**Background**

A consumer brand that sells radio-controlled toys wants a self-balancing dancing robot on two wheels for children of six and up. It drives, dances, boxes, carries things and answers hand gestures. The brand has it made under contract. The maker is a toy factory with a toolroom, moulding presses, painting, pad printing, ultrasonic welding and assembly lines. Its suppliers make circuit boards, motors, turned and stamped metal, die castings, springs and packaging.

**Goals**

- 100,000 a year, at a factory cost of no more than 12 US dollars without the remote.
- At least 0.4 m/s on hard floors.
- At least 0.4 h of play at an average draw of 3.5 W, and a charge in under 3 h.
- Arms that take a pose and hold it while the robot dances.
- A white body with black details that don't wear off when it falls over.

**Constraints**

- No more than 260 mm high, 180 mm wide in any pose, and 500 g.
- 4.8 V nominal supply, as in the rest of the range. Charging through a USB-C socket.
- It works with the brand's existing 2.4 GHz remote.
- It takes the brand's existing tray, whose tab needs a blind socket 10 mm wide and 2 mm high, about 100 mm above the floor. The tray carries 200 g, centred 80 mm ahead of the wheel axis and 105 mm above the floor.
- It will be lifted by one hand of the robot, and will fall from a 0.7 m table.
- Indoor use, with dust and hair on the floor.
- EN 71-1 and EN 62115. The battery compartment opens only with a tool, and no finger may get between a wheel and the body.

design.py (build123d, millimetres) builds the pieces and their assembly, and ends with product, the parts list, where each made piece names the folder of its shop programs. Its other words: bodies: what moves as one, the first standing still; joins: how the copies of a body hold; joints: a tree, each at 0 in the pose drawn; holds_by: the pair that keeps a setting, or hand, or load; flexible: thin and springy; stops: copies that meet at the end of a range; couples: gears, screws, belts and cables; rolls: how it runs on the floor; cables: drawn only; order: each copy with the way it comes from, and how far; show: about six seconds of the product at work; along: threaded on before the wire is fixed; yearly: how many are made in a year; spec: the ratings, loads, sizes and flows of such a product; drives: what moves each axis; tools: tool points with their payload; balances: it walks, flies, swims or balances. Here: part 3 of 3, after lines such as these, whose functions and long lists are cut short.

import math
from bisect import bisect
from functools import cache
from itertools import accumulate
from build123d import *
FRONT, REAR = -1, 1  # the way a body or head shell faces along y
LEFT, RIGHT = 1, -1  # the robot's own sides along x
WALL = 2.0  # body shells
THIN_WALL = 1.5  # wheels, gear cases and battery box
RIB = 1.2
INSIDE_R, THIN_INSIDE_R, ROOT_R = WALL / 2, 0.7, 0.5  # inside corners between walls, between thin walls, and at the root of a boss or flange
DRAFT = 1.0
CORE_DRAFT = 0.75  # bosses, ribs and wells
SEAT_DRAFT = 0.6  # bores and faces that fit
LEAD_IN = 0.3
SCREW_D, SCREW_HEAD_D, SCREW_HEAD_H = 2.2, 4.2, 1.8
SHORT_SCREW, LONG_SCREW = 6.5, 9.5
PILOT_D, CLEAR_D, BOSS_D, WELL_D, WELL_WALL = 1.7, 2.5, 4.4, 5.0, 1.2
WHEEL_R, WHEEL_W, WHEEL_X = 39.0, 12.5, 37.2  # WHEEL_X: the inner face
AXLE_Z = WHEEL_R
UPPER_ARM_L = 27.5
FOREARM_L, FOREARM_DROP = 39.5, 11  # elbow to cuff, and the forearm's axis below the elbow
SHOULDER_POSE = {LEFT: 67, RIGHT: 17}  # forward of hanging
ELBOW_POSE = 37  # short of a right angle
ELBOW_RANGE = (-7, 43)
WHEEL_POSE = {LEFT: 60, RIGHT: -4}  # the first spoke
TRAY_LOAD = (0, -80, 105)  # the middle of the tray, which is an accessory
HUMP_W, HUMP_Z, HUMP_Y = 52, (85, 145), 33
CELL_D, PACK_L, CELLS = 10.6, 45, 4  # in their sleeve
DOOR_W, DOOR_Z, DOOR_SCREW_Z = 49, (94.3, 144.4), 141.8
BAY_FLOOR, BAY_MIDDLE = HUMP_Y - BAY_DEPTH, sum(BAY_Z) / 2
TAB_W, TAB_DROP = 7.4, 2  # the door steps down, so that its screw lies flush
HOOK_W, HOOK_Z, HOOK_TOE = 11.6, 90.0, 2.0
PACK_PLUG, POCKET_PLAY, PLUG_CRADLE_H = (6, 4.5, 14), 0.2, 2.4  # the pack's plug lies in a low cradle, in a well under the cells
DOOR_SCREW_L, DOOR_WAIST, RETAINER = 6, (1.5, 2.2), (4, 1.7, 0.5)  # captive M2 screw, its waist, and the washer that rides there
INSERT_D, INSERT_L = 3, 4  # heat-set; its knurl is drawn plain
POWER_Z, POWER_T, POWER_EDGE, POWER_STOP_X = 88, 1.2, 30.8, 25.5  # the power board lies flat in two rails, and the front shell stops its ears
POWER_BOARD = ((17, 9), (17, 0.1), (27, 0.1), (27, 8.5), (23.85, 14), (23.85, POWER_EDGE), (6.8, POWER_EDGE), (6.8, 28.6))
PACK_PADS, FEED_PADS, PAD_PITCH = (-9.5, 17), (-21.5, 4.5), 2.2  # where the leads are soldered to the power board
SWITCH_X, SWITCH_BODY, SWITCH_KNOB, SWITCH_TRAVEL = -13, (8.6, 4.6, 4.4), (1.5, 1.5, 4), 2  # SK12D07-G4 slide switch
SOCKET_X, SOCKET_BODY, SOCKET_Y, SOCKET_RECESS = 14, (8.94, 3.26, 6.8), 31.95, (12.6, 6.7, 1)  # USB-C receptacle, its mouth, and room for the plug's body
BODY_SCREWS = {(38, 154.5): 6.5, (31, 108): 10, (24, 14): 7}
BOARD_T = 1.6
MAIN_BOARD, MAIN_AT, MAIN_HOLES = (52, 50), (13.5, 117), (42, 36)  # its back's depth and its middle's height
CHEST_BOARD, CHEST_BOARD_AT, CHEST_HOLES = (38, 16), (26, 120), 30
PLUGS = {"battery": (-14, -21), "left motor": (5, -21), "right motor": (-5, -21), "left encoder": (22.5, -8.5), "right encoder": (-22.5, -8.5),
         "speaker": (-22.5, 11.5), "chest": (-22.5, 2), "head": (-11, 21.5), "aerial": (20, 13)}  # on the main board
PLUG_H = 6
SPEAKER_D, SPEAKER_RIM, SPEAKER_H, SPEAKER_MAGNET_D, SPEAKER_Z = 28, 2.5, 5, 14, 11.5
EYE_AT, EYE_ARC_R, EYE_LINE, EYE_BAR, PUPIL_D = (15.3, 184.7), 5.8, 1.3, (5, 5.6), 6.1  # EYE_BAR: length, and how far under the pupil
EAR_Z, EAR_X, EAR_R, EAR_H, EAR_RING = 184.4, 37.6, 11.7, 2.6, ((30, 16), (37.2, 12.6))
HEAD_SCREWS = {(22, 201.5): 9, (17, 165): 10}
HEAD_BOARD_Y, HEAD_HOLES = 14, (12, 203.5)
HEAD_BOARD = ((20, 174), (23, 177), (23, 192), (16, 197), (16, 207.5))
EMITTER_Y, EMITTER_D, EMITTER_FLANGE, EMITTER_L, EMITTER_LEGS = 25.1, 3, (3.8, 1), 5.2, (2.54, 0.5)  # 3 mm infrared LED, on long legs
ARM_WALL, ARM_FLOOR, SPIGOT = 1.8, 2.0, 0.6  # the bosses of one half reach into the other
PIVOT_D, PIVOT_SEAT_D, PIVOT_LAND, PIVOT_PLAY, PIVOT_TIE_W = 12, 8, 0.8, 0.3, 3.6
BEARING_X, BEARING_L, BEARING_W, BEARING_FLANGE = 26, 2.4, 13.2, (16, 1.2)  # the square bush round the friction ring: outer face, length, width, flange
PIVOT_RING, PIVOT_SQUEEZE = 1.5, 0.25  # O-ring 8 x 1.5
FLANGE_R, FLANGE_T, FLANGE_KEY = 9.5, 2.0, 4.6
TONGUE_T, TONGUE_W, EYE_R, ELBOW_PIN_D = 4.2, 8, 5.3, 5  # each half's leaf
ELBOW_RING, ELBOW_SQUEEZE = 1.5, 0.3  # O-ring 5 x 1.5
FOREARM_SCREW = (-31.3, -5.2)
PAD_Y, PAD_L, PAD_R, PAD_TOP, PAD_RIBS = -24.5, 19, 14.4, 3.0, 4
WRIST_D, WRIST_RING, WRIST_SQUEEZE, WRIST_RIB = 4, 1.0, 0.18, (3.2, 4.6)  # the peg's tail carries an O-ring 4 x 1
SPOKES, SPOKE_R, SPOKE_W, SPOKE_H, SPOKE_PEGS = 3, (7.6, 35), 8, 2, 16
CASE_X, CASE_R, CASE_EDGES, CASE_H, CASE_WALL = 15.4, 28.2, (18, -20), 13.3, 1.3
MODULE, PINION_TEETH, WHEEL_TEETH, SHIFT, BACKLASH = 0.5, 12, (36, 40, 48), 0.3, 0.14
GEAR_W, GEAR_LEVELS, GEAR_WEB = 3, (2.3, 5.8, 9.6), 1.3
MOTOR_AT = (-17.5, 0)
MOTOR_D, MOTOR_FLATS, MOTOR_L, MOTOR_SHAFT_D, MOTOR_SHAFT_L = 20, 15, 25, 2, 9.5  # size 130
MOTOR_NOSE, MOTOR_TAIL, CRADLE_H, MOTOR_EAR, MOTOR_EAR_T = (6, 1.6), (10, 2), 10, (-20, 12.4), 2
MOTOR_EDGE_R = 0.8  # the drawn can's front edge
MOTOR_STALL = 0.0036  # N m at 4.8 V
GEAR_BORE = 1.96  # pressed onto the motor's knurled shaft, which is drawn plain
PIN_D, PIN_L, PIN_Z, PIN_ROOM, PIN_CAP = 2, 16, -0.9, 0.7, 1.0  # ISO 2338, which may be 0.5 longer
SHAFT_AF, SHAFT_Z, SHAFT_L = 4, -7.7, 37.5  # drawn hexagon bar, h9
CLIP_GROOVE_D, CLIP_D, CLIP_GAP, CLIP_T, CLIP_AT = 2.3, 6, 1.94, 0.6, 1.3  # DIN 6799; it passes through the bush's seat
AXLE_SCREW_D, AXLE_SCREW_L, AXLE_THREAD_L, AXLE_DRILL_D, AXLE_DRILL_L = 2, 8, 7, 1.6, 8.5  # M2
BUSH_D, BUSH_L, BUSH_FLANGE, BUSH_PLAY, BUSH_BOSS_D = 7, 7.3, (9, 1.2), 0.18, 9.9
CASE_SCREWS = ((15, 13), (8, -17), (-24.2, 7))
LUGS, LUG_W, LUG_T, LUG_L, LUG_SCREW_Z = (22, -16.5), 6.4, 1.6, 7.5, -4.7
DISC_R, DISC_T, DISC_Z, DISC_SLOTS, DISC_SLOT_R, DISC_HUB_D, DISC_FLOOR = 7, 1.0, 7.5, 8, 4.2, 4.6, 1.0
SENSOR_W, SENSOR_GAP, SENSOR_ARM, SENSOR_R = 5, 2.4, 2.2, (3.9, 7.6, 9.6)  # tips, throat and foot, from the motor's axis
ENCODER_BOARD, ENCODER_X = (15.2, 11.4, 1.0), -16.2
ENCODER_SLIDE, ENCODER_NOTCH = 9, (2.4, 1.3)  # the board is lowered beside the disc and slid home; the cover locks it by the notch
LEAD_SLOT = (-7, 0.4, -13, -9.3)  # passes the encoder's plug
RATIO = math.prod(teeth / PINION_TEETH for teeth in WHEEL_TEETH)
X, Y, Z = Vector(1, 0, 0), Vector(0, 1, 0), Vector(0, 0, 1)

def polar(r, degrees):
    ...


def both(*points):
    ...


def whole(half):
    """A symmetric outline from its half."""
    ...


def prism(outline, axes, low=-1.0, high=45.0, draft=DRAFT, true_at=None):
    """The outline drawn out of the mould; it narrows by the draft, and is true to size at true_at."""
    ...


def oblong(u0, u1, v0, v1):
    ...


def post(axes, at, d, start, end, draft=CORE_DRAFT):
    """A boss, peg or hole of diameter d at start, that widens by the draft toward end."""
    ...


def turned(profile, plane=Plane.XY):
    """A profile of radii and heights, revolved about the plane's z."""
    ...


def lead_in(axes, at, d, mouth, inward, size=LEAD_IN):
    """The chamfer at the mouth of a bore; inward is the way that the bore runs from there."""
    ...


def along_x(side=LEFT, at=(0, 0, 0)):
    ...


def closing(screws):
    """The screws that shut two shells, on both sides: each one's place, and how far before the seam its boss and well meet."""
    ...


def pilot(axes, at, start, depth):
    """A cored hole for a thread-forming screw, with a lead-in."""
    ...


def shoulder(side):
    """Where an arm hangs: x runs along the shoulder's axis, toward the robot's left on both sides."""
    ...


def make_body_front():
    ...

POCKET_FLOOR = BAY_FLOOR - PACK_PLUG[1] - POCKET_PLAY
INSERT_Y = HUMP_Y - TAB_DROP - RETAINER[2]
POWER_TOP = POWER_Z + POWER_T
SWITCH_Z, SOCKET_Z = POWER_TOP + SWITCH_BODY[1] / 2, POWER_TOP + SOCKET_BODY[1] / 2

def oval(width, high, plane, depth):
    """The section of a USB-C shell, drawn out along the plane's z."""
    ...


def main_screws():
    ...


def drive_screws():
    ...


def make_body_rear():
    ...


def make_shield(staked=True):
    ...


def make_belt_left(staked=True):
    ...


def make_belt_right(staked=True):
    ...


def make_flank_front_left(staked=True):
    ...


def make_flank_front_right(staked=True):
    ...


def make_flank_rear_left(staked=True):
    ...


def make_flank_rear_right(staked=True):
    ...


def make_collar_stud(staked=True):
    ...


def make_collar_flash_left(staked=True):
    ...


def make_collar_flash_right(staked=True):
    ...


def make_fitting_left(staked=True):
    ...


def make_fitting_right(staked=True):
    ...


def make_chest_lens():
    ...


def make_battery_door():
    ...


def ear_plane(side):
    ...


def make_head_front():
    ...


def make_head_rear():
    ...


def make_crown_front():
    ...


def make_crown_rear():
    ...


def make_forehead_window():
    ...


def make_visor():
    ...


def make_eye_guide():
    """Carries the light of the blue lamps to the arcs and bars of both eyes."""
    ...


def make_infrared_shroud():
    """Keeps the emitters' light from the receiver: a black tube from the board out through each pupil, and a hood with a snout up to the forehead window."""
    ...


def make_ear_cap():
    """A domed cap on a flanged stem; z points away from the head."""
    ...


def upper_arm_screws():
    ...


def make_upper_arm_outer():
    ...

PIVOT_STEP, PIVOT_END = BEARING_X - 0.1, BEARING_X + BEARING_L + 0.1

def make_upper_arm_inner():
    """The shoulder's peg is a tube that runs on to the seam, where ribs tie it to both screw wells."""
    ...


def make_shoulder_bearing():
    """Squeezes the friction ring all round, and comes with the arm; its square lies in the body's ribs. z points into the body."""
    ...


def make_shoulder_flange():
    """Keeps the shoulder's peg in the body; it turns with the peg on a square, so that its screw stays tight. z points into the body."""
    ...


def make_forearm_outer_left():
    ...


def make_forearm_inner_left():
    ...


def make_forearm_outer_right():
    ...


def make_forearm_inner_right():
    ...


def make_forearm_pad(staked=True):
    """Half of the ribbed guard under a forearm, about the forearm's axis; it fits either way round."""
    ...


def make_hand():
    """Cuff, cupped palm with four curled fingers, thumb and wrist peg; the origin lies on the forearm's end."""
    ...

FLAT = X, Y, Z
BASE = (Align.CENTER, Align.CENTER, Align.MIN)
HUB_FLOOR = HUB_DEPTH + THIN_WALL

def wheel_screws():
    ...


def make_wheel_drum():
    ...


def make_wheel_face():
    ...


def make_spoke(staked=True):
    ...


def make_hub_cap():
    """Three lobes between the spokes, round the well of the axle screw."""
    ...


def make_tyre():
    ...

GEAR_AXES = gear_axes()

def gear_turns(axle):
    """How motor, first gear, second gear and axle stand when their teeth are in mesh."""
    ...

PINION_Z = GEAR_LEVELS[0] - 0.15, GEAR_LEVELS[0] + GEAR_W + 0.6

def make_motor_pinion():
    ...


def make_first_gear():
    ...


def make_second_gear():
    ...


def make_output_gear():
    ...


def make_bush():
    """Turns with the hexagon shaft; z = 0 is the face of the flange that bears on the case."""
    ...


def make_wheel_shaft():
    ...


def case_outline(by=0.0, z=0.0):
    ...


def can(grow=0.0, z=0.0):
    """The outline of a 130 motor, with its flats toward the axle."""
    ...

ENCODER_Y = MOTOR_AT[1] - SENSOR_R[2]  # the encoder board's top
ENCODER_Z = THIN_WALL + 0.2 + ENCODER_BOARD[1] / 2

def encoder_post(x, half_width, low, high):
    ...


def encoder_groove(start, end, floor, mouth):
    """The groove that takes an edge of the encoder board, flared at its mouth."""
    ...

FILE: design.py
def make_gear_case():
    ends, guide = [ENCODER_X + s * ENCODER_BOARD[0] / 2 for s in (-1, 1)], 3.6
    edge_r = THIN_INSIDE_R + CASE_WALL
    with BuildPart() as room:
        extrude(case_outline(CASE_WALL, CASE_H), amount=THIN_WALL - CASE_H, taper=CORE_DRAFT)
        fillet(room.edges().group_by(Axis.Z)[0], THIN_INSIDE_R)
    with BuildPart() as seat:
        extrude(can(0.08), amount=-CRADLE_H, taper=-CORE_DRAFT)
        fillet(seat.edges().group_by(Axis.Z)[-1], THIN_INSIDE_R)
    with BuildPart() as part:
        extrude(case_outline(0, CASE_H), amount=-CASE_H, taper=CORE_DRAFT)
        fillet(part.edges().group_by(Axis.Z)[0], edge_r)
        add(post(FLAT, (0, 0), BUSH_BOSS_D, THIN_WALL - BUSH_L + 0.4, 1))
        fillet(part.faces().filter_by(Axis.Z).sort_by(Axis.Z)[1].inner_wires()[0].edges(), THIN_INSIDE_R)
        extrude(can(0.1 + RIB + 0.1, edge_r), amount=-CRADLE_H - edge_r, taper=CORE_DRAFT)
        for y in LUGS:  # forked lugs for the screws into the body
            add(prism(oblong(-LUG_T / 2, LUG_T / 2, y - LUG_W / 2, y + LUG_W / 2), FLAT, -LUG_L, edge_r, -SEAT_DRAFT, LUG_SCREW_Z))
            with BuildSketch(Plane.YZ):
                with Locations((y, LUG_SCREW_Z - LUG_L / 2)):
                    SlotCenterToCenter(LUG_L, CLEAR_D, rotation=90)
            extrude(amount=LUG_T, both=True, mode=Mode.SUBTRACT)
        add([room.part, seat.part], mode=Mode.SUBTRACT)
        extrude(can(0.2 + LEAD_IN, -CRADLE_H), amount=LEAD_IN + 0.1, taper=45, mode=Mode.SUBTRACT)
        add([post(FLAT, at, BOSS_D, CASE_H, THIN_WALL - 0.2) for at in CASE_SCREWS] + [post(FLAT, MOTOR_EAR, BOSS_D, -CRADLE_H, 1)])
        add([post(FLAT, at, 4, PIN_Z - RIB, 1) for at in GEAR_AXES[1:3]])
        add([post(FLAT, at, 4, level - 0.2, 1) for at, level in zip(GEAR_AXES[1:3], GEAR_LEVELS)])
        add([encoder_post(ends[0], 1.2, 1, guide), encoder_post(ends[1] - 0.8, 2, 1, guide)])
        add(encoder_groove(ends[0] - 0.1, ends[1] + 2, THIN_WALL + 0.2, guide), mode=Mode.SUBTRACT)
        add([pilot(FLAT, at, CASE_H, -10) for at in CASE_SCREWS] + [pilot(FLAT, MOTOR_EAR, -CRADLE_H, 8)], mode=Mode.SUBTRACT)
        add([post(FLAT, at, PIN_D - 0.02, PIN_Z, CASE_H, 0) for at in GEAR_AXES[1:3]], mode=Mode.SUBTRACT)
        add([lead_in(FLAT, at, PIN_D, level - 0.2, -1) for at, level in zip(GEAR_AXES[1:3], GEAR_LEVELS)], mode=Mode.SUBTRACT)
        add([post(FLAT, MOTOR_AT, MOTOR_NOSE[0] + 0.1, -1, 2, 0), prism(oblong(*LEAD_SLOT), FLAT, -1, 2, 0)], mode=Mode.SUBTRACT)
        add([post(FLAT, (0, 0), BUSH_D + BUSH_PLAY, THIN_WALL, -BUSH_L, SEAT_DRAFT), lead_in(FLAT, (0, 0), BUSH_D + BUSH_PLAY, THIN_WALL, -1)], mode=Mode.SUBTRACT)
    return part.part


PIN_TOP = PIN_Z + PIN_L + PIN_ROOM

def make_gear_cover():
    lip_h, first_gear_top = 1.2, GEAR_LEVELS[1] + GEAR_W + 0.6
    start, notch = ENCODER_X - ENCODER_BOARD[0] / 2, ENCODER_X + ENCODER_BOARD[0] / 2 - ENCODER_NOTCH[0]
    with BuildPart() as part:
        extrude(case_outline(CASE_WALL + 0.1, CASE_H), amount=LEAD_IN - lip_h)
        extrude(case_outline(CASE_WALL + 0.1, CASE_H - lip_h + LEAD_IN), amount=-LEAD_IN, taper=45)
        extrude(case_outline(CASE_WALL + 1.1, CASE_H), amount=-lip_h, mode=Mode.SUBTRACT)
        add([post(FLAT, at, d, CASE_H - 2, CASE_H, 0) for places, d in ((CASE_SCREWS, BOSS_D + 1), (GEAR_AXES[2:3], 9)) for at in places], mode=Mode.SUBTRACT)
        add([encoder_post(start + 4, 1, CASE_H - lip_h, CASE_H), encoder_post(notch - 0.4, 1.6, CASE_H - lip_h, CASE_H)])
        add(encoder_groove(start - 1, notch + 0.1, CASE_H - 0.1, CASE_H - lip_h), mode=Mode.SUBTRACT)
        extrude(case_outline(0, CASE_H), amount=THIN_WALL, taper=DRAFT)
        add([post(FLAT, (0, 0), BUSH_BOSS_D, CASE_H + BUSH_L - 0.4, CASE_H + 1), post(FLAT, GEAR_AXES[1], 4, first_gear_top, CASE_H + 1)])
        add([post(FLAT, at, 4.2, PIN_TOP + PIN_CAP, CASE_H + 1) for at in GEAR_AXES[1:3]])  # caps that shut the gear pins in
        add(post(FLAT, MOTOR_AT, 3.4, MOTOR_SHAFT_L + DISC_FLOOR + 0.6, CASE_H + 1))  # keeps disc and pinion on the motor's shaft
        add([post(FLAT, at, PIN_D + 0.1, 5, PIN_TOP, 0) for at in GEAR_AXES[1:3]], mode=Mode.SUBTRACT)
        add([lead_in(FLAT, at, PIN_D + 0.1, mouth, 1) for at, mouth in zip(GEAR_AXES[1:3], (first_gear_top, CASE_H))], mode=Mode.SUBTRACT)
        add([post(FLAT, at, CLEAR_D, 5, 25, 0) for at in CASE_SCREWS], mode=Mode.SUBTRACT)
        add([post(FLAT, (0, 0), BUSH_D + BUSH_PLAY, CASE_H, CASE_H + BUSH_L, SEAT_DRAFT), lead_in(FLAT, (0, 0), BUSH_D + BUSH_PLAY, CASE_H, 1)], mode=Mode.SUBTRACT)
    return part.part


def make_motor_cap():
    """Slides over the motor's tail, and holds the motor in its cradle."""
    top = -CRADLE_H
    with BuildPart() as part:
        extrude(can(0.26 + RIB, top), amount=-(MOTOR_L + RIB - CRADLE_H), taper=CORE_DRAFT)
        with BuildSketch(Plane.XY.offset(top)):
            with Locations(MOTOR_EAR):
                Circle(BOSS_D / 2 + 0.6)
                Rectangle(BOSS_D + 1.2, 5, align=(Align.CENTER, Align.MAX))
        extrude(amount=-MOTOR_EAR_T)
        extrude(can(0.26, top), amount=-(MOTOR_L - CRADLE_H), taper=CORE_DRAFT, mode=Mode.SUBTRACT)
        extrude(can(0.26 + LEAD_IN, top), amount=-LEAD_IN - 0.1, taper=45, mode=Mode.SUBTRACT)
        with BuildSketch(Plane.XY.offset(-MOTOR_L)):
            with Locations(MOTOR_AT):
                SlotOverall(MOTOR_D - 4, MOTOR_TAIL[0] + 0.6, rotation=90)
        extrude(amount=-RIB, mode=Mode.SUBTRACT)
        add(post(FLAT, MOTOR_EAR, CLEAR_D, top - MOTOR_EAR_T, top, 0), mode=Mode.SUBTRACT)
    return part.part


def make_encoder_disc():
    """Its blind hub is pressed on until it stops on the end of the motor's shaft, and pushes the pinion to its place."""
    with BuildPart() as part:
        with BuildSketch(Plane.XY.offset(DISC_Z)):
            Circle(DISC_R)
            with PolarLocations(0, DISC_SLOTS):
                vane = 90 / DISC_SLOTS
                Polygon(*(polar(r, a) for r, a in ((DISC_SLOT_R, -vane), (DISC_R + 1, -vane), (DISC_R + 1, vane), (DISC_SLOT_R, vane))), align=None, mode=Mode.SUBTRACT)
        extrude(amount=DISC_T)
        add(post(FLAT, (0, 0), DISC_HUB_D, PINION_Z[1], MOTOR_SHAFT_L + DISC_FLOOR, 0))
        add([post(FLAT, (0, 0), GEAR_BORE, 0, MOTOR_SHAFT_L, 0), lead_in(FLAT, (0, 0), GEAR_BORE, PINION_Z[1], 1)], mode=Mode.SUBTRACT)
    return part.part


# ---------------------------------------------------------------- bare boards
def board(outline, thickness, holes=()):
    with BuildPart() as part:
        with BuildSketch():
            Polygon(*outline, align=None)
            if holes:
                with Locations(holes):
                    Circle(CLEAR_D / 2, mode=Mode.SUBTRACT)
        extrude(amount=thickness, dir=Z)
    return part.part


def card(width, high):
    return oblong(-width / 2, width / 2, -high / 2, high / 2)


def encoder_outline():
    (x, y), (wide, deep) = card(*ENCODER_BOARD[:2])[2], ENCODER_NOTCH
    return (-x, -y), (x - wide, -y), (x - wide, deep - y), (x, deep - y), (x, y), (-x, y)


BOARDS = {  # outline, thickness, screw holes
    "main": (card(*MAIN_BOARD), BOARD_T, card(*MAIN_HOLES)),
    "chest": (card(*CHEST_BOARD), BOARD_T, both((CHEST_HOLES / 2, 0))),
    "head": (whole([(x, z - EYE_AT[1]) for x, z in HEAD_BOARD]), BOARD_T, both((HEAD_HOLES[0], HEAD_HOLES[1] - EYE_AT[1]))),
    "power": (whole(POWER_BOARD), POWER_T, ()),
    "encoder": (encoder_outline(), ENCODER_BOARD[2], ()),
}


def make_main_board():
    return board(*BOARDS["main"])


def make_chest_board():
    return board(*BOARDS["chest"])


def make_head_board():
    return board(*BOARDS["head"])


def make_power_board():
    return board(*BOARDS["power"])


def make_encoder_board():
    return board(*BOARDS["encoder"])


# ---------------------------------------------------------------- bought parts
def pan_screw(d, length, head_d, head_h, point):
    r, rim = d / 2, head_d / 2
    with BuildPart() as part:
        add(turned(((0, -length), (r - point[0], -length), (r, point[1] - length), (r, 0), (rim, 0), (rim, head_h / 2), (rim - 0.2, head_h * 0.8, 0), (rim - 0.7, head_h), (0, head_h))))
        with Locations((0, 0, head_h)):
            Box(d, 0.5, head_h, mode=Mode.SUBTRACT)
            Box(0.5, d, head_h, mode=Mode.SUBTRACT)
    return part.part


def make_short_screw():
    return pan_screw(SCREW_D, SHORT_SCREW, SCREW_HEAD_D, SCREW_HEAD_H, (0.9, 1.76))


def make_long_screw():
    return pan_screw(SCREW_D, LONG_SCREW, SCREW_HEAD_D, SCREW_HEAD_H, (0.9, 1.76))


def make_axle_screw():
    return pan_screw(AXLE_SCREW_D, AXLE_SCREW_L, 4, 1.6, (0.25, 0.25))


def make_door_screw():
    (waist, length), r = DOOR_WAIST, AXLE_SCREW_D / 2
    with BuildPart() as part:
        add(pan_screw(AXLE_SCREW_D, DOOR_SCREW_L, 4, 1.6, (0.25, 0.25)))
        add(turned(oblong(waist / 2, r + 0.1, -length, 0)), mode=Mode.SUBTRACT)
    return part.part


def annulus(outside, bore, length):
    with BuildPart() as part:
        add(turned(oblong(bore / 2, outside / 2, -length, 0)))
    return part.part


def make_screw_retainer():
    return annulus(*RETAINER)


def make_door_insert():
    return annulus(INSERT_D, AXLE_SCREW_D, INSERT_L)


def make_gear_pin():
    with BuildPart() as part:
        Cylinder(PIN_D / 2, PIN_L, align=BASE)
        chamfer(part.edges().filter_by(GeomType.CIRCLE), 0.2)
    return part.part


def make_e_clip():
    with BuildPart() as part:
        with BuildSketch():
            Circle(CLIP_D / 2)
            Circle(CLIP_GROOVE_D / 2, mode=Mode.SUBTRACT)
            Rectangle(CLIP_D, CLIP_GAP, align=(Align.MIN, Align.CENTER), mode=Mode.SUBTRACT)
        extrude(amount=CLIP_T)
    return part.part


def o_ring(bore, cord):  # drawn round as bought, though its seat squeezes it by a sixth to a fifth
    with BuildPart() as part:
        Torus((bore + cord) / 2, cord / 2)
    return part.part


def make_shoulder_ring():
    return o_ring(PIVOT_SEAT_D, PIVOT_RING)


def make_elbow_ring():
    return o_ring(ELBOW_PIN_D, ELBOW_RING)


def make_wrist_ring():
    return o_ring(WRIST_D, WRIST_RING)


def make_motor():
    with BuildPart() as part:
        extrude(can().translate((-MOTOR_AT[0], -MOTOR_AT[1], 0)), amount=-MOTOR_L)
        fillet(part.edges().group_by(Axis.Z)[-1], MOTOR_EDGE_R)
        add([post(FLAT, (0, 0), MOTOR_NOSE[0], 0, MOTOR_NOSE[1], 0), post(FLAT, (0, 0), MOTOR_TAIL[0], -MOTOR_L, -MOTOR_L - MOTOR_TAIL[1], 0)])
        with Locations([(0, s * 6.5, -MOTOR_L - 0.8) for s in (-1, 1)]):
            Box(1.6, 0.3, 1.6)  # solder tags
        add(post(FLAT, (0, 0), MOTOR_SHAFT_D + 0.06, -MOTOR_L, 2, 0), mode=Mode.SUBTRACT)
    return part.part


def make_motor_rotor():
    with BuildPart() as part:
        add(post(FLAT, (0, 0), MOTOR_SHAFT_D, 0.05 - MOTOR_L, MOTOR_SHAFT_L, 0))
    return part.part


def make_emitter():
    """Stands on z = 0 with its flange; its legs end on the board."""
    (flange_d, flange_t), (pitch, leg), r = EMITTER_FLANGE, EMITTER_LEGS, EMITTER_D / 2
    with BuildPart() as part:
        add(turned(((0, 0), (flange_d / 2, 0), (flange_d / 2, flange_t), (r, flange_t), (r, EMITTER_L - r), (0.7 * r, EMITTER_L - 0.3 * r, 0), (0, EMITTER_L))))
        with GridLocations(pitch, 0, 2, 1):
            Box(leg, leg, EMITTER_Y - HEAD_BOARD_Y, align=(Align.CENTER, Align.CENTER, Align.MAX))
    return part.part


def make_light_barrier():
    """Two-channel slotted photo interrupter, standing on z = 0 with its gap across y."""
    tips, throat, foot = SENSOR_R
    with BuildPart() as part:
        Box(SENSOR_W, SENSOR_GAP + 2 * SENSOR_ARM, foot - tips, align=BASE)
        with Locations((0, 0, foot - throat)):
            Box(SENSOR_W, SENSOR_GAP, foot, align=BASE, mode=Mode.SUBTRACT)
    return part.part


def make_speaker():
    with BuildPart() as part:
        r, magnet = SPEAKER_D / 2, SPEAKER_MAGNET_D / 2
        add(turned(((0, 1), (r - 1.5, 0.4), (r - 1.5, 0), (r, 0), (r, SPEAKER_RIM), (magnet, SPEAKER_RIM), (magnet, SPEAKER_H), (0, SPEAKER_H))))
    return part.part


def make_battery():
    with BuildPart() as part:
        with BuildSketch(Plane.YZ):
            with GridLocations(0, CELL_D, 1, CELLS):
                Circle(CELL_D / 2)
            Rectangle(CELL_D - 2, CELL_D * (CELLS - 1))
        extrude(amount=PACK_L / 2, both=True)
    return part.part


def make_battery_plug():
    """Plug and receptacle, mated."""
    width, depth, length = PACK_PLUG
    with BuildPart() as part:
        Box(width, depth, length - 2, align=BASE)
        Box(width - 0.8, depth - 1, length, align=BASE)
    return part.part


def make_switch():
    with BuildPart() as part:
        Box(*SWITCH_BODY, align=BASE)
        with Locations((0, 0, SWITCH_BODY[2] - 2)):
            Box(SWITCH_KNOB[0] + SWITCH_TRAVEL, SWITCH_KNOB[1] + 0.1, 2, align=BASE, mode=Mode.SUBTRACT)
    return part.part


def make_switch_knob():
    with BuildPart() as part:
        Box(*SWITCH_KNOB[:2], SWITCH_KNOB[2] + 2, align=BASE)
    return part.part


def make_charging_socket():
    """USB-C receptacle; its mouth lies at z = 0."""
    width, high, length = SOCKET_BODY
    with BuildPart() as part:
        add(oval(width, high, Plane.XY, -length))
        add(oval(8.34, 2.56, Plane.XY, -6.2), mode=Mode.SUBTRACT)
        add(prism(card(6.69, 0.7), FLAT, -6.3, -1.75, 0))
    return part.part


# ---------------------------------------------------------------- where everything sits
SIDES = {LEFT: "left", RIGHT: "right"}
HERE = Location()
TURNED_ROUND = Rot(0, 0, 180)


def seated(at, toward):
    """A screw or ring at a point, with its z toward the driver."""
    return Location(Plane(at, z_dir=toward))


def drive(side):
    return Location(along_x(side, (side * CASE_X, 0, AXLE_Z)))


def wheel(side):
    return Location(along_x(side, (side * WHEEL_X, 0, AXLE_Z))) * Rot(0, 0, WHEEL_POSE[side])


def spindle(side, k):
    """Motor, first gear, second gear or axle, turned into mesh."""
    return drive(side) * Pos(*GEAR_AXES[k]) * Rot(0, 0, gear_turns(WHEEL_POSE[side])[k])


def arm(side):
    return shoulder(side) * Rot(-SHOULDER_POSE[side], 0, 0)


def arm_shells(side):
    return arm(side) * (HERE if side == LEFT else TURNED_ROUND)


def elbow(side):
    return arm(side) * Pos(0, 0, -UPPER_ARM_L) * Rot(ELBOW_POSE, 0, 0)


def wrist(side):
    return elbow(side) * Pos(0, -FOREARM_L, -FOREARM_DROP)


def encoder(side, x, y, z):
    return drive(side) * Location(Plane((x, y, z), x_dir=X, z_dir=Y))


def standing(x, y, z, side):
    """A board that stands across the body, with its parts toward that side."""
    return Location(Plane((x, y, z), x_dir=X * -side, z_dir=Y * side))


SHORT_SCREWS = {
    **{f"{word} {what}": places for s, word in SIDES.items() for what, places in {
        "gear cover": [drive(s) * Pos(*at, CASE_H + THIN_WALL) for at in CASE_SCREWS],
        "motor cap": [drive(s) * seated((*MOTOR_EAR, -CRADLE_H - MOTOR_EAR_T), -Z)],
        "wheel": [wheel(s) * seated((*at, 3), -Z) for at in wheel_screws()],
        "flange": [arm(s) * seated((-s * (PIVOT_END + FLANGE_T), 0, 0), X * -s)],
        "upper arm": [arm(s) * seated((-s * ARM_FLOOR, *at), X * -s) for at in upper_arm_screws()],
        "forearm": [elbow(s) * seated((-s * ARM_FLOOR, *FOREARM_SCREW), X * -s)]}.items()},
    "main board": [seated((x, MAIN_AT[0] - BOARD_T, z), -Y) for x, z in main_screws()],
    "chest board": [seated((x, BOARD_T - CHEST_BOARD_AT[0], z), Y) for x, z in both((CHEST_HOLES / 2, CHEST_BOARD_AT[1]))],
    "head board": [seated((x, BOARD_T - HEAD_BOARD_Y, z), Y) for x, z in both(HEAD_HOLES)],
}
LONG_SCREWS = {
    **{f"{word} elbow": [elbow(s) * seated((-s * (TONGUE_T + ARM_FLOOR), 0, 0), X * -s)] for s, word in SIDES.items()},
    "drives": [seated((x, -LUG_T / 2, z), -Y) for x, z in drive_screws()],
    "head": [seated((x, WALL - joint, z), Y) for (x, z), joint in closing(HEAD_SCREWS)],
    "body": [seated((x, WALL - joint, z), Y) for (x, z), joint in closing(BODY_SCREWS)],
}


if __name__ == "__main__":
    ear_cap, emitter, pad, hand = make_ear_cap(), make_emitter(), make_forearm_pad(), make_hand()
    upper_outer, upper_inner, bearing, flange = make_upper_arm_outer(), make_upper_arm_inner(), make_shoulder_bearing(), make_shoulder_flange()
    shoulder_ring, elbow_ring, wrist_ring = make_shoulder_ring(), make_elbow_ring(), make_wrist_ring()
    wheel_drum, wheel_face, spoke, hub_cap, tyre = make_wheel_drum(), make_wheel_face(), make_spoke(), make_hub_cap(), make_tyre()
    case, cover, motor_cap, motor, rotor = make_gear_case(), make_gear_cover(), make_motor_cap(), make_motor(), make_motor_rotor()
    pinion, first_gear, second_gear, output_gear = make_motor_pinion(), make_first_gear(), make_second_gear(), make_output_gear()
    bush, shaft, pin, clip = make_bush(), make_wheel_shaft(), make_gear_pin(), make_e_clip()
    disc, encoder_board, barrier = make_encoder_disc(), make_encoder_board(), make_light_barrier()
    short_screw, long_screw, axle_screw = make_short_screw(), make_long_screw(), make_axle_screw()
    assembly = Compound(children=[
        HERE * make_body_rear(),  # Body rear shell-1
        HERE * make_body_front(),  # Body front shell-1
        HERE * make_chest_lens(),  # Chest lens-1
        HERE * make_collar_stud(),  # Collar stud-1
        HERE * make_collar_flash_left(),  # Collar insert left-1
        HERE * make_collar_flash_right(),  # Collar insert right-1
        HERE * make_flank_front_left(),  # Flank strip front left-1
        HERE * make_flank_front_right(),  # Flank strip front right-1
        HERE * make_flank_rear_left(),  # Flank strip rear left-1
        HERE * make_flank_rear_right(),  # Flank strip rear right-1
        HERE * make_belt_left(),  # Belt strip left-1
        HERE * make_belt_right(),  # Belt strip right-1
        HERE * make_shield(),  # Shield-1
        HERE * make_fitting_left(),  # Round fitting left-1
        HERE * make_fitting_right(),  # Round fitting right-1
        HERE * make_battery_door(),  # Battery door-1
        HERE * make_head_front(),  # Head front shell-1
        HERE * make_head_rear(),  # Head rear shell-1
        HERE * make_crown_front(),  # Crown front-1
        HERE * make_crown_rear(),  # Crown rear-1
        HERE * make_visor(),  # Visor-1
        HERE * make_eye_guide(),  # Eye light guide-1
        HERE * make_forehead_window(),  # Forehead window-1
        HERE * make_infrared_shroud(),  # Infrared shroud-1
        *[standing(x, -EMITTER_Y, z, FRONT) * emitter for x, z in both(EYE_AT)],  # Infrared emitter
        *[Location(ear_plane(s).offset(EAR_X)) * ear_cap for s in SIDES],  # Ear cap
        *[arm_shells(s) * upper_outer for s in SIDES],  # Upper arm outer
        *[arm_shells(s) * upper_inner for s in SIDES],  # Upper arm inner
        *[shoulder(s) * Location(Plane((-s * BEARING_X, 0, 0), x_dir=Z, z_dir=X * -s)) * bearing for s in SIDES],  # Shoulder bearing
        *[arm(s) * Location(Plane((-s * PIVOT_END, 0, 0), x_dir=Z, z_dir=X * -s)) * flange for s in SIDES],  # Shoulder flange
        *[arm(s) * seated((-s * (PIVOT_END - PIVOT_RING / 2 - 0.15), 0, 0), X) * shoulder_ring for s in SIDES],  # Shoulder friction ring
        elbow(LEFT) * make_forearm_outer_left(),  # Forearm outer left-1
        elbow(LEFT) * make_forearm_inner_left(),  # Forearm inner left-1
        elbow(RIGHT) * make_forearm_outer_right(),  # Forearm outer right-1
        elbow(RIGHT) * make_forearm_inner_right(),  # Forearm inner right-1
        *[elbow(s) * seated((s * (TONGUE_T + (ELBOW_RING - ELBOW_SQUEEZE) / 2), 0, 0), X) * elbow_ring for s in SIDES],  # Elbow friction ring
        *[elbow(s) * Pos(0, PAD_Y, -FOREARM_DROP) * turn * pad for s in SIDES for turn in (HERE, TURNED_ROUND)[::s]],  # Forearm pad
        *[wrist(s) * hand for s in SIDES],  # Hand
        *[wrist(s) * seated((0, sum(WRIST_RIB) / 2, 0), Y) * wrist_ring for s in SIDES],  # Wrist friction ring
        *[wheel(s) * wheel_drum for s in SIDES],  # Wheel drum
        *[wheel(s) * wheel_face for s in SIDES],  # Wheel face
        *[wheel(s) * tyre for s in SIDES],  # Tyre
        *[wheel(s) * Rot(0, 0, 360 * k / SPOKES) * spoke for s in SIDES for k in range(SPOKES)],  # Spoke trim
        *[wheel(s) * hub_cap for s in SIDES],  # Hub cap
        *[wheel(s) * Pos(0, 0, HUB_FLOOR + RIB) * axle_screw for s in SIDES],  # Axle screw
        *[drive(s) * case for s in SIDES],  # Gear case
        *[drive(s) * cover for s in SIDES],  # Gear cover
        *[drive(s) * motor_cap for s in SIDES],  # Motor cap
        *[drive(s) * Pos(*MOTOR_AT) * motor for s in SIDES],  # Motor
        *[spindle(s, 0) * rotor for s in SIDES],  # Motor rotor
        *[spindle(s, 0) * pinion for s in SIDES],  # Motor pinion
        *[spindle(s, 0) * disc for s in SIDES],  # Encoder disc
        *[spindle(s, 1) * first_gear for s in SIDES],  # First gear
        *[spindle(s, 2) * second_gear for s in SIDES],  # Second gear
        *[spindle(s, 3) * output_gear for s in SIDES],  # Output gear
        *[spindle(s, 3) * seat * bush for s in SIDES for seat in (Pos(0, 0, THIN_WALL + 0.1) * Rot(180, 0, 0), Pos(0, 0, CASE_H - 0.1))],  # Axle bush
        *[spindle(s, 3) * Pos(0, 0, SHAFT_Z) * shaft for s in SIDES],  # Wheel shaft
        *[spindle(s, 3) * Pos(0, 0, SHAFT_Z + CLIP_AT) * clip for s in SIDES],  # Shaft clip
        *[drive(s) * Pos(*at, PIN_Z) * pin for s in SIDES for at in GEAR_AXES[1:3]],  # Gear pin
        *[encoder(s, ENCODER_X, ENCODER_Y - ENCODER_BOARD[2], ENCODER_Z) * encoder_board for s in SIDES],  # Encoder board
        *[encoder(s, MOTOR_AT[0], ENCODER_Y, DISC_Z + DISC_T / 2) * barrier for s in SIDES],  # Encoder sensor
        standing(0, *MAIN_AT, FRONT) * make_main_board(),  # Main board-1
        standing(0, BOARD_T - CHEST_BOARD_AT[0], CHEST_BOARD_AT[1], FRONT) * make_chest_board(),  # Chest lamp board-1
        standing(0, BOARD_T - HEAD_BOARD_Y, EYE_AT[1], FRONT) * make_head_board(),  # Head board-1
        Pos(0, 0, POWER_Z) * make_power_board(),  # Power board-1
        standing(SWITCH_X, POWER_EDGE - SWITCH_BODY[2], SWITCH_Z, REAR) * make_switch(),  # Power switch-1
        standing(SWITCH_X + SWITCH_TRAVEL / 2, POWER_EDGE - 2, SWITCH_Z, REAR) * make_switch_knob(),  # Power switch knob-1
        standing(SOCKET_X, SOCKET_Y, SOCKET_Z, REAR) * make_charging_socket(),  # Charging socket-1
        seated((0, INSERT_Y, DOOR_SCREW_Z), Y) * make_door_insert(),  # Door insert-1
        seated((0, HUMP_Y - TAB_DROP, DOOR_SCREW_Z), Y) * make_screw_retainer(),  # Screw retainer-1
        seated((0, HUMP_Y - TAB_DROP + THIN_WALL, DOOR_SCREW_Z), Y) * make_door_screw(),  # Door screw-1
        Pos(0, BAY_FLOOR + CELL_D / 2, BAY_MIDDLE) * make_battery(),  # Battery pack-1
        Pos(0, POCKET_FLOOR + PACK_PLUG[1] / 2, BAY_MIDDLE - PACK_PLUG[2] / 2) * make_battery_plug(),  # Battery plug-1
        Pos(0, 0, SPEAKER_Z) * make_speaker(),  # Speaker-1
        *[place * short_screw for places in SHORT_SCREWS.values() for place in places],  # Short screw
        *[place * long_screw for places in LONG_SCREWS.values() for place in places],  # Long screw
    ])


# ---------------------------------------------------------------- product
WHITE, BLACK, NATURAL = "#f2f2f5 plastic", "#0c0c0e plastic", "#e9e6da plastic"
ACETAL = "acetal (POM)"
MOTOR = "130 brushed DC motor 4.8 V 11500 rpm 3.6 mNm stall, knurled shaft, with suppression capacitor"
SWITCH = "right-angle slide switch SK12D07-G4 SPDT 0.5 A with detent"


def made(finish, material, *names, **more):
    return {name: {"folder": name.lower().replace(" ", "_"), "material": material, "finish": finish, **more} for name in names}


def screws(*uses):
    """The copies that fasten these things."""
    return [f"{name}-{k}" for name, table in (("Short screw", SHORT_SCREWS), ("Long screw", LONG_SCREWS))
            for k, use in enumerate((use for use, places in table.items() for _ in places), 1) if use in uses]


def of(side, *names, each=1):
    """The copies of these pieces on one side."""
    return [f"{name}-{k + each * (side == RIGHT)}" for name in names for k in range(1, each + 1)]


def one(side, name):
    return of(side, name)[0]


def handed(side, name):
    return f"{name} {SIDES[side]}-1"


def point(place, at=(0, 0, 0)):
    return list((place * Pos(*at)).position)


def way(place, direction):
    return list((place * Pos(direction)).position - place.position)


def put(copies, direction=None, travel=30, **more):
    return {"put": [copies] if isinstance(copies, str) else copies, **({"from": list(direction), "travel": travel} if direction else {}), **more}


def group(name, *steps):
    return {"group": name, "steps": list(steps)}


def hinge(name, on, place, axis, **more):
    return {"name": name, "type": "hinge", "on": on, "moves": name, "at": point(place), "axis": way(place, axis), **more}


def side_bodies(s):
    word = SIDES[s]
    return {
        f"{word} wheel": of(s, "Wheel drum", "Wheel face", "Tyre", "Hub cap", "Axle screw", "Wheel shaft", "Shaft clip", "Output gear")
        + of(s, "Spoke trim", each=SPOKES) + of(s, "Axle bush", each=2) + screws(f"{word} wheel"),
        f"{word} second gear": of(s, "Second gear"),
        f"{word} first gear": of(s, "First gear"),
        f"{word} rotor": of(s, "Motor rotor", "Motor pinion", "Encoder disc"),
        f"{word} shoulder": of(s, "Upper arm outer", "Upper arm inner", "Shoulder flange", "Shoulder friction ring") + screws(f"{word} flange", f"{word} upper arm"),
        f"{word} elbow": [handed(s, "Forearm outer"), handed(s, "Forearm inner"), one(s, "Elbow friction ring")] + of(s, "Forearm pad", each=2) + screws(f"{word} forearm", f"{word} elbow"),
        f"{word} wrist": of(s, "Hand", "Wrist friction ring"),
    }


def side_joints(s):
    word = SIDES[s]
    return [
        *[hinge(f"{word} {name}", "frame", spindle(s, k), Z * s) for k, name in enumerate(("rotor", "first gear", "second gear", "wheel"))][::-1],
        hinge(f"{word} shoulder", "frame", arm(s), -X, holds_by=of(s, "Shoulder friction ring", "Shoulder bearing")),  # turns all round
        hinge(f"{word} elbow", f"{word} shoulder", elbow(s), -X, range=list(ELBOW_RANGE), holds_by=of(s, "Elbow friction ring", "Upper arm outer")),
        hinge(f"{word} wrist", f"{word} elbow", wrist(s), -Y, holds_by=[one(s, "Wrist friction ring"), handed(s, "Forearm outer")]),
    ]


def side_stops(s):
    return [{"joint": f"{SIDES[s]} elbow", "at": a, "between": [one(s, "Upper arm outer"), handed(s, "Forearm outer")]} for a in ELBOW_RANGE]


def side_couples(s):
    joints = [f"{SIDES[s]} {name}" for name in ("rotor", "first gear", "second gear", "wheel")]
    gears = of(s, "Motor pinion", "First gear", "Second gear", "Output gear")
    return [{"follows": joints[k], "drive": joints[k + 1], "ratio": -WHEEL_TEETH[k] / PINION_TEETH, "between": gears[k:k + 2]} for k in (2, 1, 0)]


def side_joins(s):
    pads = of(s, "Forearm pad", each=2)
    return [
        *[[handed(s, trim), "Body front shell-1", "stake"] for trim in ("Collar insert", "Flank strip front", "Belt strip", "Round fitting")],
        [handed(s, "Flank strip rear"), "Body rear shell-1", "stake"],
        [pads[0], handed(s, "Forearm outer"), "stake"], [pads[1], handed(s, "Forearm inner"), "stake"],
        *[[spoke, one(s, "Wheel face"), "stake"] for spoke in of(s, "Spoke trim", each=SPOKES)],
        [*of(s, "Motor pinion", "Motor rotor"), "press"], [*of(s, "Encoder disc", "Motor rotor"), "press"],
        [*of(s, "Output gear", "Wheel shaft"), "press"], [*of(s, "Wheel drum", "Wheel shaft"), "press"],
        *[[pin, one(s, "Gear case"), "press"] for pin in of(s, "Gear pin", each=2)],
        [*of(s, "Encoder sensor", "Encoder board"), "solder"], [one(s, "Infrared emitter"), "Head board-1", "solder"],
    ]


def drive_steps(s):
    """Pinion and disc are pressed on against an anvil under the motor's shaft, before the cap covers it. The axle is built up on its clip, and dropped in whole.
    The wheel is pressed on against an anvil under the axle's inner end, before the drive goes into the body, so that the gear case takes none of that force."""
    word, out, back = SIDES[s], X * s, X * -s
    inner_bush, outer_bush = of(s, "Axle bush", each=2)
    return group(
        f"{word} drive", put(one(s, "Gear case")), put(of(s, "Gear pin", each=2), out), put(of(s, "Motor", "Motor rotor"), back),
        put(one(s, "Motor pinion"), out), put(one(s, "First gear"), out), put(one(s, "Encoder disc"), out), put(one(s, "Motor cap"), back), put(screws(f"{word} motor cap"), back),
        group(f"{word} encoder", put(one(s, "Encoder board")), put(one(s, "Encoder sensor"), Z, 10)),
        put(f"@{word} encoder", path=[way(drive(s), X * ENCODER_SLIDE), list(out * 30)]), put(one(s, "Second gear"), out),
        group(f"{word} axle", put(one(s, "Wheel shaft")), put(one(s, "Shaft clip"), way(spindle(s, 3), -X), 8),
              put(inner_bush, out, 45), put(one(s, "Output gear"), out, 45), put(outer_bush, out)),
        put(f"@{word} axle", out), put(one(s, "Gear cover"), out), put(screws(f"{word} gear cover"), out),
        wheel_steps(s), put(f"@{word} wheel", out, 12), put(one(s, "Axle screw"), out, 16))


def arm_steps(s):
    word, out, back = SIDES[s], way(arm(s), X * s), way(arm(s), X * -s)
    pads = of(s, "Forearm pad", each=2)
    return group(
        f"{word} arm", put(handed(s, "Forearm outer")), put(pads[0], out), put(one(s, "Elbow friction ring"), back),
        group(f"{word} upper arm", put(one(s, "Upper arm inner")), put(one(s, "Upper arm outer"), out), put(screws(f"{word} upper arm"), back)),
        put(f"@{word} upper arm", back),
        group(f"{word} hand", put(one(s, "Hand")), put(one(s, "Wrist friction ring"), way(wrist(s), Y), 6)), put(f"@{word} hand", back),
        group(f"{word} forearm half", put(handed(s, "Forearm inner")), put(pads[1], back)),
        put(f"@{word} forearm half", back), put(screws(f"{word} forearm", f"{word} elbow"), back),
        *[put(copy, back) for copy in of(s, "Shoulder bearing", "Shoulder friction ring", "Shoulder flange")], put(screws(f"{word} flange"), back))


def wheel_steps(s):
    word, out = SIDES[s], X * s
    return group(f"{word} wheel", put(one(s, "Wheel drum")), put(one(s, "Tyre"), out),
                 group(f"{word} wheel face", put(one(s, "Wheel face")), put(of(s, "Spoke trim", each=SPOKES), out)),
                 put(f"@{word} wheel face", out), put(screws(f"{word} wheel"), X * -s), put(one(s, "Hub cap"), out))


def plug(name, across=0.0):
    return PLUGS[name][0] + across, MAIN_AT[0] - BOARD_T - PLUG_H, MAIN_AT[1] + PLUGS[name][1]


def lead(d, colour, *points):
    """A cable on the frame, smooth through its points."""
    ahead = [(Vector(b) - Vector(a)).normalized() for a, b in zip(points[:1] + points, points[1:] + points[-1:])]
    return {"d": d, "finish": f"{colour} plastic", "through": [["frame", list(p), list(t)] for p, t in zip(points, ahead)]}


def loom(colours, *points, d=0.8):
    """Thin wires that run side by side."""
    ahead = [Vector(b) - Vector(a) for a, b in zip(points[:1] + points, points[1:] + points[-1:])]
    frames = [Plane(p, x_dir=t.cross(Vector(1, 0.4, 0)), z_dir=t) for p, t in zip(points, ahead)]
    r = 0.55 * d / math.sin(math.pi / len(colours))
    return [lead(d, colour, *(tuple(frame.from_local_coords(polar(r, 360 * k / len(colours)))) for frame in frames)) for k, colour in enumerate(colours)]

def side_leads(s):
    word, tag_x, motor_y = SIDES[s], s * (CASE_X - MOTOR_L - 1.6), s * MOTOR_AT[0]
    motor = [lead(1.1, colour, plug(f"{word} motor", k), (s * 5 + k, 0, 92), (s * 1 + k, -s * 4, 78), (-s * 3 + k * 0.7, -s * 2, 63), (-s * 3 + k * 0.7, -s * 5, 56.5),
                  (-s * 5.5, motor_y * 0.7 + k * 0.8, 54.5), (-s * 12, motor_y + k * 1.5, 53), (-s * 13.6, motor_y + k * 1.5, AXLE_Z + k * 6.5 + 3), (tag_x, motor_y, AXLE_Z + k * 6.5)) for colour, k in (("red", 1), ("black", -1))]
    hole = point(drive(s), (LEAD_SLOT[0] + 1.8, sum(LEAD_SLOT[2:]) / 2, 0))
    pads = point(drive(s), (ENCODER_X + 5, ENCODER_Y - ENCODER_BOARD[2], ENCODER_Z))
    round_the_post = point(drive(s), (ENCODER_X + 6.5, ENCODER_Y - 4, ENCODER_Z - 0.5))
    return [*motor, *loom(("orange", "yellow", "green", "black"), plug(f"{word} encoder"), (s * 21, -1, 104), (s * 12, -2, 84), (s * 5.5, -s * 2, 62), (s * 3, -s * 4, 38), (s * 5, -s * 5, 30),
                          (s * 11, *hole[1:]), hole, (s * (CASE_X + 3), *hole[1:]), round_the_post, pads)]


# Supply: 4.8 V from the NiMH pack, which has a resettable fuse of its own, over a keyed plug to the power board. There the slide switch
#   turns a transistor on, which feeds the main board through a second 2 A resettable fuse; 2.5 A with both motors stalled.
#   That feed has a 3 A plug of 2.5 mm pitch, which fits neither motor's socket (2.0 mm) nor any signal socket (1.25 mm).
#   A voltage detector turns that transistor off under 3.9 V, so that a robot left on can't drain its pack.
#   4.8 V feeds the double H-bridge (1.5 A a motor, over a red and a black lead each), the amplifier (speaker lead) and all lamps.
#   Each motor has a resettable fuse of its own, which holds 0.5 A (running: 0.35 A) and trips from 1 A (stalled: 1.2 A).
#   3.3 V, 250 mA, from the main board's regulator feeds controller, inertial chip, radio, sound memory, both encoders (four wires each)
#   and the infrared receiver. The head harness carries eye lamps, infrared emitters and receiver; the chest lead the colour lamp.
#   With the switch off, 5 V, 0.3 A from any USB-C lead is stepped up to a steady 200 mA into the pack. A charge controller ends that
#   at the pack's voltage peak, after about 2.4 h, or by its timer, and puts the charging lamp out. There are no brakes.
PLUG_Y, BEHIND_MAIN = POCKET_FLOOR + PACK_PLUG[1] / 2, (MAIN_AT[0] + POCKET_FLOOR - THIN_WALL) / 2
POLES = ("red", 1), ("black", -1)
CABLES = [
    *[lead(1.2, colour, (k, PLUG_Y, BAY_MIDDLE + PACK_PLUG[2] / 2), (1.6 + k * 0.7, PLUG_Y, 128.6 - k * 0.5), (6.3, PLUG_Y, 130.6 - k * 0.7), (11 - k * 0.7, PLUG_Y, 128 - k * 0.4),
           (12 - k * 0.7, PLUG_Y, 120), (12 - k * 0.7, PLUG_Y, 110), (12 - k * 0.7, PLUG_Y + 1, 105), (12 - k * 0.7, BAY_FLOOR, 101.8)) for colour, k in POLES],  # slack to plug in outside the bay
    *[lead(1.2, colour, (k, PLUG_Y, BAY_MIDDLE - PACK_PLUG[2] / 2), (-1.6 + k * 0.7, PLUG_Y, 106 - k * 0.5), (-6.3, PLUG_Y, 104 - k * 0.7), (-11 - k * 0.7, PLUG_Y, 106.6 - k * 0.4),
           (-12.4 - k * 0.7, PLUG_Y + 0.4, 114), (-12.4 - k * 0.7, PLUG_Y + 0.4, 124), (-9.5 - k * 0.3, 17.4, 129 + k * 0.7), (-6.6 + k * 0.7, BEHIND_MAIN, 125), (-6.8 + k * 0.7, BEHIND_MAIN, 116),
           (PACK_PADS[0] + k * 0.7, BEHIND_MAIN, 104), (PACK_PADS[0] + k * 0.7, BEHIND_MAIN + 0.3, 96), (PACK_PADS[0] + k * PAD_PITCH / 2, PACK_PADS[1], POWER_TOP)) for colour, k in POLES],
    *[lead(1.2, colour, (FEED_PADS[0] + k * PAD_PITCH / 2, FEED_PADS[1], POWER_TOP), (-21.5 + k, 3, 93), (-21.5 + k * 0.7, -3, 96.5), (-18, -7 + k * 0.7, 96.5), (-14 - k * 0.8, -2.5, 96),
           plug("battery", -k)) for colour, k in POLES],
    *side_leads(LEFT), *side_leads(RIGHT),
    *loom(("yellow", "yellow"), plug("speaker"), (-21, -4, 120), (-12, -9, 100), (-3, -7, 80), (0, 0, 62), (0, 0, 30), (0, 1.5, 22), (0, 6.5, 18.5), (0, 10.5, SPEAKER_Z + SPEAKER_RIM)),
    *loom(("red", "white", "green", "blue", "black"), plug("chest"), (-18, -2, 119), (-14, -11, 124), (-8, -14, 135), (4, -14, 137), (12, -14, 128), (12, -14, 112), (9, -11, 101),
          (1, -10, 98), (-4, -11, 106), (-1, -18, 113.5), (0, BOARD_T - CHEST_BOARD_AT[0], CHEST_BOARD_AT[1] - 5.5)),  # 120 long, so that the front shell can be laid aside
    *loom(("red", "orange", "yellow", "green", "blue", "white", "black"), plug("head"), (-8, -1, 140), (-1, -1, 149), (0, 0, 158), (0, -3, 170), (0, BOARD_T - HEAD_BOARD_Y, EYE_AT[1] - 8)),
    lead(0.8, "white", (PLUGS["aerial"][0], MAIN_AT[0] - BOARD_T, MAIN_AT[1] + PLUGS["aerial"][1]), (20, 2, 130), (20, -19, 130)),  # quarter-wave aerial
]

STALL = MOTOR_STALL * RATIO * 0.73  # three plastic meshes of 90% each
product = {
    "name": "KiB self-balancing RC dancing toy robot",
    "yearly": 100000,
    "pieces": {
        **made(WHITE, "ABS", "Body rear shell", "Body front shell", "Battery door", "Head front shell", "Head rear shell", "Wheel drum", "Wheel face",
               "Forearm outer left", "Forearm inner left", "Forearm outer right", "Forearm inner right"),
        **made(BLACK, "ABS", "Collar stud", "Collar insert left", "Collar insert right", "Flank strip front left", "Flank strip front right", "Flank strip rear left",
               "Flank strip rear right", "Belt strip left", "Belt strip right", "Shield", "Round fitting left", "Round fitting right", "Forearm pad", "Spoke trim", set=True),
        **made(BLACK, "ABS", "Crown front", "Crown rear", "Ear cap", "Infrared shroud", "Upper arm outer", "Upper arm inner", "Hand", "Hub cap", "Gear case", "Gear cover", "Motor cap"),
        **made("#1f7de6 plastic", "PC", "Chest lens"),
        **made("#07070c plastic", "PC", "Visor"),
        **made("#27449c plastic", "PC", "Forehead window"),
        **made("#232a86 plastic", "PC", "Eye light guide"),
        **made("#1d1c1b rubber", "TPE", "Tyre"),
        **made(NATURAL, ACETAL, "Shoulder flange", "Motor pinion", "Second gear", "Axle bush"),
        **made(NATURAL, "PA6", "First gear", "Output gear", "Shoulder bearing"),
        **made(BLACK, ACETAL, "Encoder disc"),
        **made("green plastic", "FR4", "Main board", "Chest lamp board", "Head board", "Power board", "Encoder board"),
        "Wheel shaft": {"folder": "wheel_shaft", "material": "free-cutting steel 11SMnPb30", "finish": "steel"},
        "Motor": {"bought": MOTOR, "finish": "zinc steel", "material": "steel", "grams": 16},
        "Motor rotor": {"bought": MOTOR, "finish": "steel", "material": "steel", "grams": 0.8},
        "Encoder sensor": {"bought": "two-channel slotted photo interrupter 3.3 V, encoder", "finish": BLACK, "material": "PC", "grams": 0.3},
        "Infrared emitter": {"bought": "infrared LED 3 mm 940 nm 50 mA", "finish": "#3a3a48 plastic", "material": "PC", "grams": 0.1},
        "Battery pack": {"bought": "NiMH battery pack 4 x AAA 4.8 V 0.4 Ah with 2 A resettable fuse and plug lead", "finish": "#2f8a4c plastic", "material": "steel", "grams": 42},
        "Battery plug": {"bought": "keyed in-line connector, 2 poles at 2.0 mm, 3 A", "finish": NATURAL, "material": "PA6", "grams": 0.5},
        "Speaker": {"bought": "speaker 28 mm 8 ohm 0.5 W", "finish": "dark grey paint", "material": "steel", "grams": 5},
        "Power switch": {"bought": SWITCH, "finish": "steel", "material": "steel", "grams": 0.4},
        "Power switch knob": {"bought": SWITCH, "finish": BLACK, "material": "PA6", "grams": 0.1},
        "Charging socket": {"bought": "USB-C receptacle, 6 pins, 5 V 3 A, top mount", "finish": "steel", "material": "steel", "grams": 0.5},
        "Door screw": {"bought": f"captive pan head screw M{AXLE_SCREW_D}x{DOOR_SCREW_L} with waisted shank", "finish": "zinc steel", "material": "steel", "grams": 0.2,
                       "threads": [{"male": True, "d": AXLE_SCREW_D, "pitch": 0.4, "from": [0, 0, -DOOR_WAIST[1]], "to": [0, 0, -DOOR_SCREW_L]}]},
        "Screw retainer": {"bought": f"push-on retaining washer for M{AXLE_SCREW_D}, polyamide", "finish": NATURAL, "material": "PA6", "grams": 0.01, "flexible": True},
        "Door insert": {"bought": f"INSERT M{AXLE_SCREW_D}x{INSERT_L}"},
        "Shoulder friction ring": {"bought": f"ORING {PIVOT_SEAT_D}x{PIVOT_RING}"},
        "Elbow friction ring": {"bought": f"ORING {ELBOW_PIN_D}x{ELBOW_RING}"},
        "Wrist friction ring": {"bought": f"ORING {WRIST_D}x{WRIST_RING:g}"},
        "Gear pin": {"bought": f"ISO2338 {PIN_D}x{PIN_L}"},
        "Shaft clip": {"bought": f"DIN6799 {CLIP_GROOVE_D}"},
        "Axle screw": {"bought": f"ISO7045 M{AXLE_SCREW_D}x{AXLE_SCREW_L}", "finish": "blackened steel"},  # ordered with a nylon locking patch, which is not drawn
        "Short screw": {"bought": f"TAPPING {SCREW_D}x{SHORT_SCREW}"},
        "Long screw": {"bought": f"TAPPING {SCREW_D}x{LONG_SCREW}"},
    },
    "bodies": {"frame": ["Body rear shell-1"], **side_bodies(LEFT), **side_bodies(RIGHT), "switch": ["Power switch knob-1"]},
    "joins": [
        *[[trim, "Body front shell-1", "stake"] for trim in ("Collar stud-1", "Shield-1")],
        ["Chest lens-1", "Body front shell-1", "glue"], ["Door insert-1", "Body rear shell-1", "press"],
        *[[trim, "Head front shell-1", "glue"] for trim in ("Visor-1", "Crown front-1", "Forehead window-1")],
        ["Crown rear-1", "Head rear shell-1", "glue"], ["Eye light guide-1", "Visor-1", "glue"],
        ["Power switch-1", "Power board-1", "solder"], ["Charging socket-1", "Power board-1", "solder"],
        *side_joins(LEFT), *side_joins(RIGHT),
    ],
    "joints": [
        *side_joints(LEFT), *side_joints(RIGHT),
        {"name": "switch", "type": "slide", "on": "frame", "moves": "switch", "at": [SWITCH_X, HUMP_Y, SWITCH_Z], "axis": [-1, 0, 0], "range": [0, SWITCH_TRAVEL],
         "holds_by": ["Power switch knob-1", "Power switch-1"]},
    ],
    "stops": [*side_stops(LEFT), *side_stops(RIGHT), *[{"joint": "switch", "at": a, "between": ["Power switch knob-1", "Power switch-1"]} for a in (0, SWITCH_TRAVEL)]],
    "couples": [*side_couples(LEFT), *side_couples(RIGHT)],
    "drives": [{"joint": f"{word} wheel", "by": of(s, "Motor", "Motor rotor"), "rated": round(STALL / 4, 3), "peak": round(STALL, 3), "speed": 720, "brake": False} for s, word in SIDES.items()],
    "tools": [{"on": "Body front shell-1", "at": list(TRAY_LOAD), "payload_kg": 0.2}],  # the load lies on the tray, whose tab goes into the sleeve over the buckle
    "balances": True,
    "rolls": {"along": [0, -1, 0], "wheels": [[f"{word} wheel", one(s, "Tyre")] for s, word in SIDES.items()]},
    "cables": CABLES,  # each harness ends on top of its socket on the main board; the crimped housings are not drawn
    "order": [  # leads are soldered and plugged in as their parts go in
        put("Body rear shell-1"),
        put([handed(s, "Flank strip rear") for s in SIDES], Y), put("Door insert-1", Y),
        group("power", put("Power board-1"), put(["Power switch-1", "Power switch knob-1"], Z, 10), put("Charging socket-1", Z, 10)),
        put("@power", -Y, 50),
        put("Main board-1", -Y, 40), put(screws("main board"), -Y),
        put("Speaker-1", -Y, 40),
        drive_steps(LEFT), drive_steps(RIGHT), put("@right drive", -Y, 70), put("@left drive", -Y, 70), put(screws("drives"), -Y, 50),
        group("head", put("Head front shell-1"), put("Crown front-1", -Y), put("Forehead window-1", -Y), put("Visor-1", Y, 45), put("Eye light guide-1", Y, 45),
              group("sensors", put("Head board-1"), put("Infrared shroud-1", -Y), put(["Infrared emitter-1", "Infrared emitter-2"], -Y)),
              put("@sensors", Y, 50), put(screws("head board"), Y), put(["Ear cap-1", "Ear cap-2"], Y), put("Head rear shell-1", Y), put(screws("head"), Y, 45), put("Crown rear-1", Y)),
        put("@head", -Y, 80),
        arm_steps(LEFT), arm_steps(RIGHT), put("@left arm", -Y, 60), put("@right arm", -Y, 60),
        group("front", put("Body front shell-1"),
              put(["Collar stud-1", "Shield-1", *[handed(s, trim) for s in SIDES for trim in ("Collar insert", "Flank strip front", "Belt strip", "Round fitting")]], -Y),
              put("Chest lens-1", Y, 50), put("Chest lamp board-1", Y, 40), put(screws("chest board"), Y, 40)),
        put("@front", path=[[0, -26, 0], [-4, -28, 0], [0, -56, 0]]), put(screws("body"), Y, 45),  # the chest lead is plugged in while the shell stands 60 off
        put("Battery plug-1", Y), put("Battery pack-1", Y), put("Screw retainer-1", Y), put("Battery door-1", path=[[0, 0, HOOK_TOE + 0.1], [0, 15, 0]]),
        put("Door screw-1", Y),  # driven once through the retainer, it stays with the door, and lifts it when it is undone
    ],
    "show": [
        {"move": {"roll": 110}, "light": True, "seconds": 1.3},
        {"move": {"left shoulder": -50, "right shoulder": 110, "left elbow": 25, "right elbow": -6}, "seconds": 1},
        {"move": {"roll": -50, "left wrist": 180, "right wrist": -180}, "seconds": 1.5},
        {"move": {"roll": 60, "left shoulder": 25, "right shoulder": 0, "left elbow": -6, "right elbow": 35}, "seconds": 1.2},
        {"move": {"roll": 0, "left shoulder": 0, "left elbow": 0, "right elbow": 0, "left wrist": 0, "right wrist": 0}, "seconds": 1.2},
    ],
    "spec": {"size": [None, None, 220], "grams": 400, "volts": 4.8, "watts": 3.5, "run_hours": 0.4, "use": "toy"},  # mass and power are estimates
}
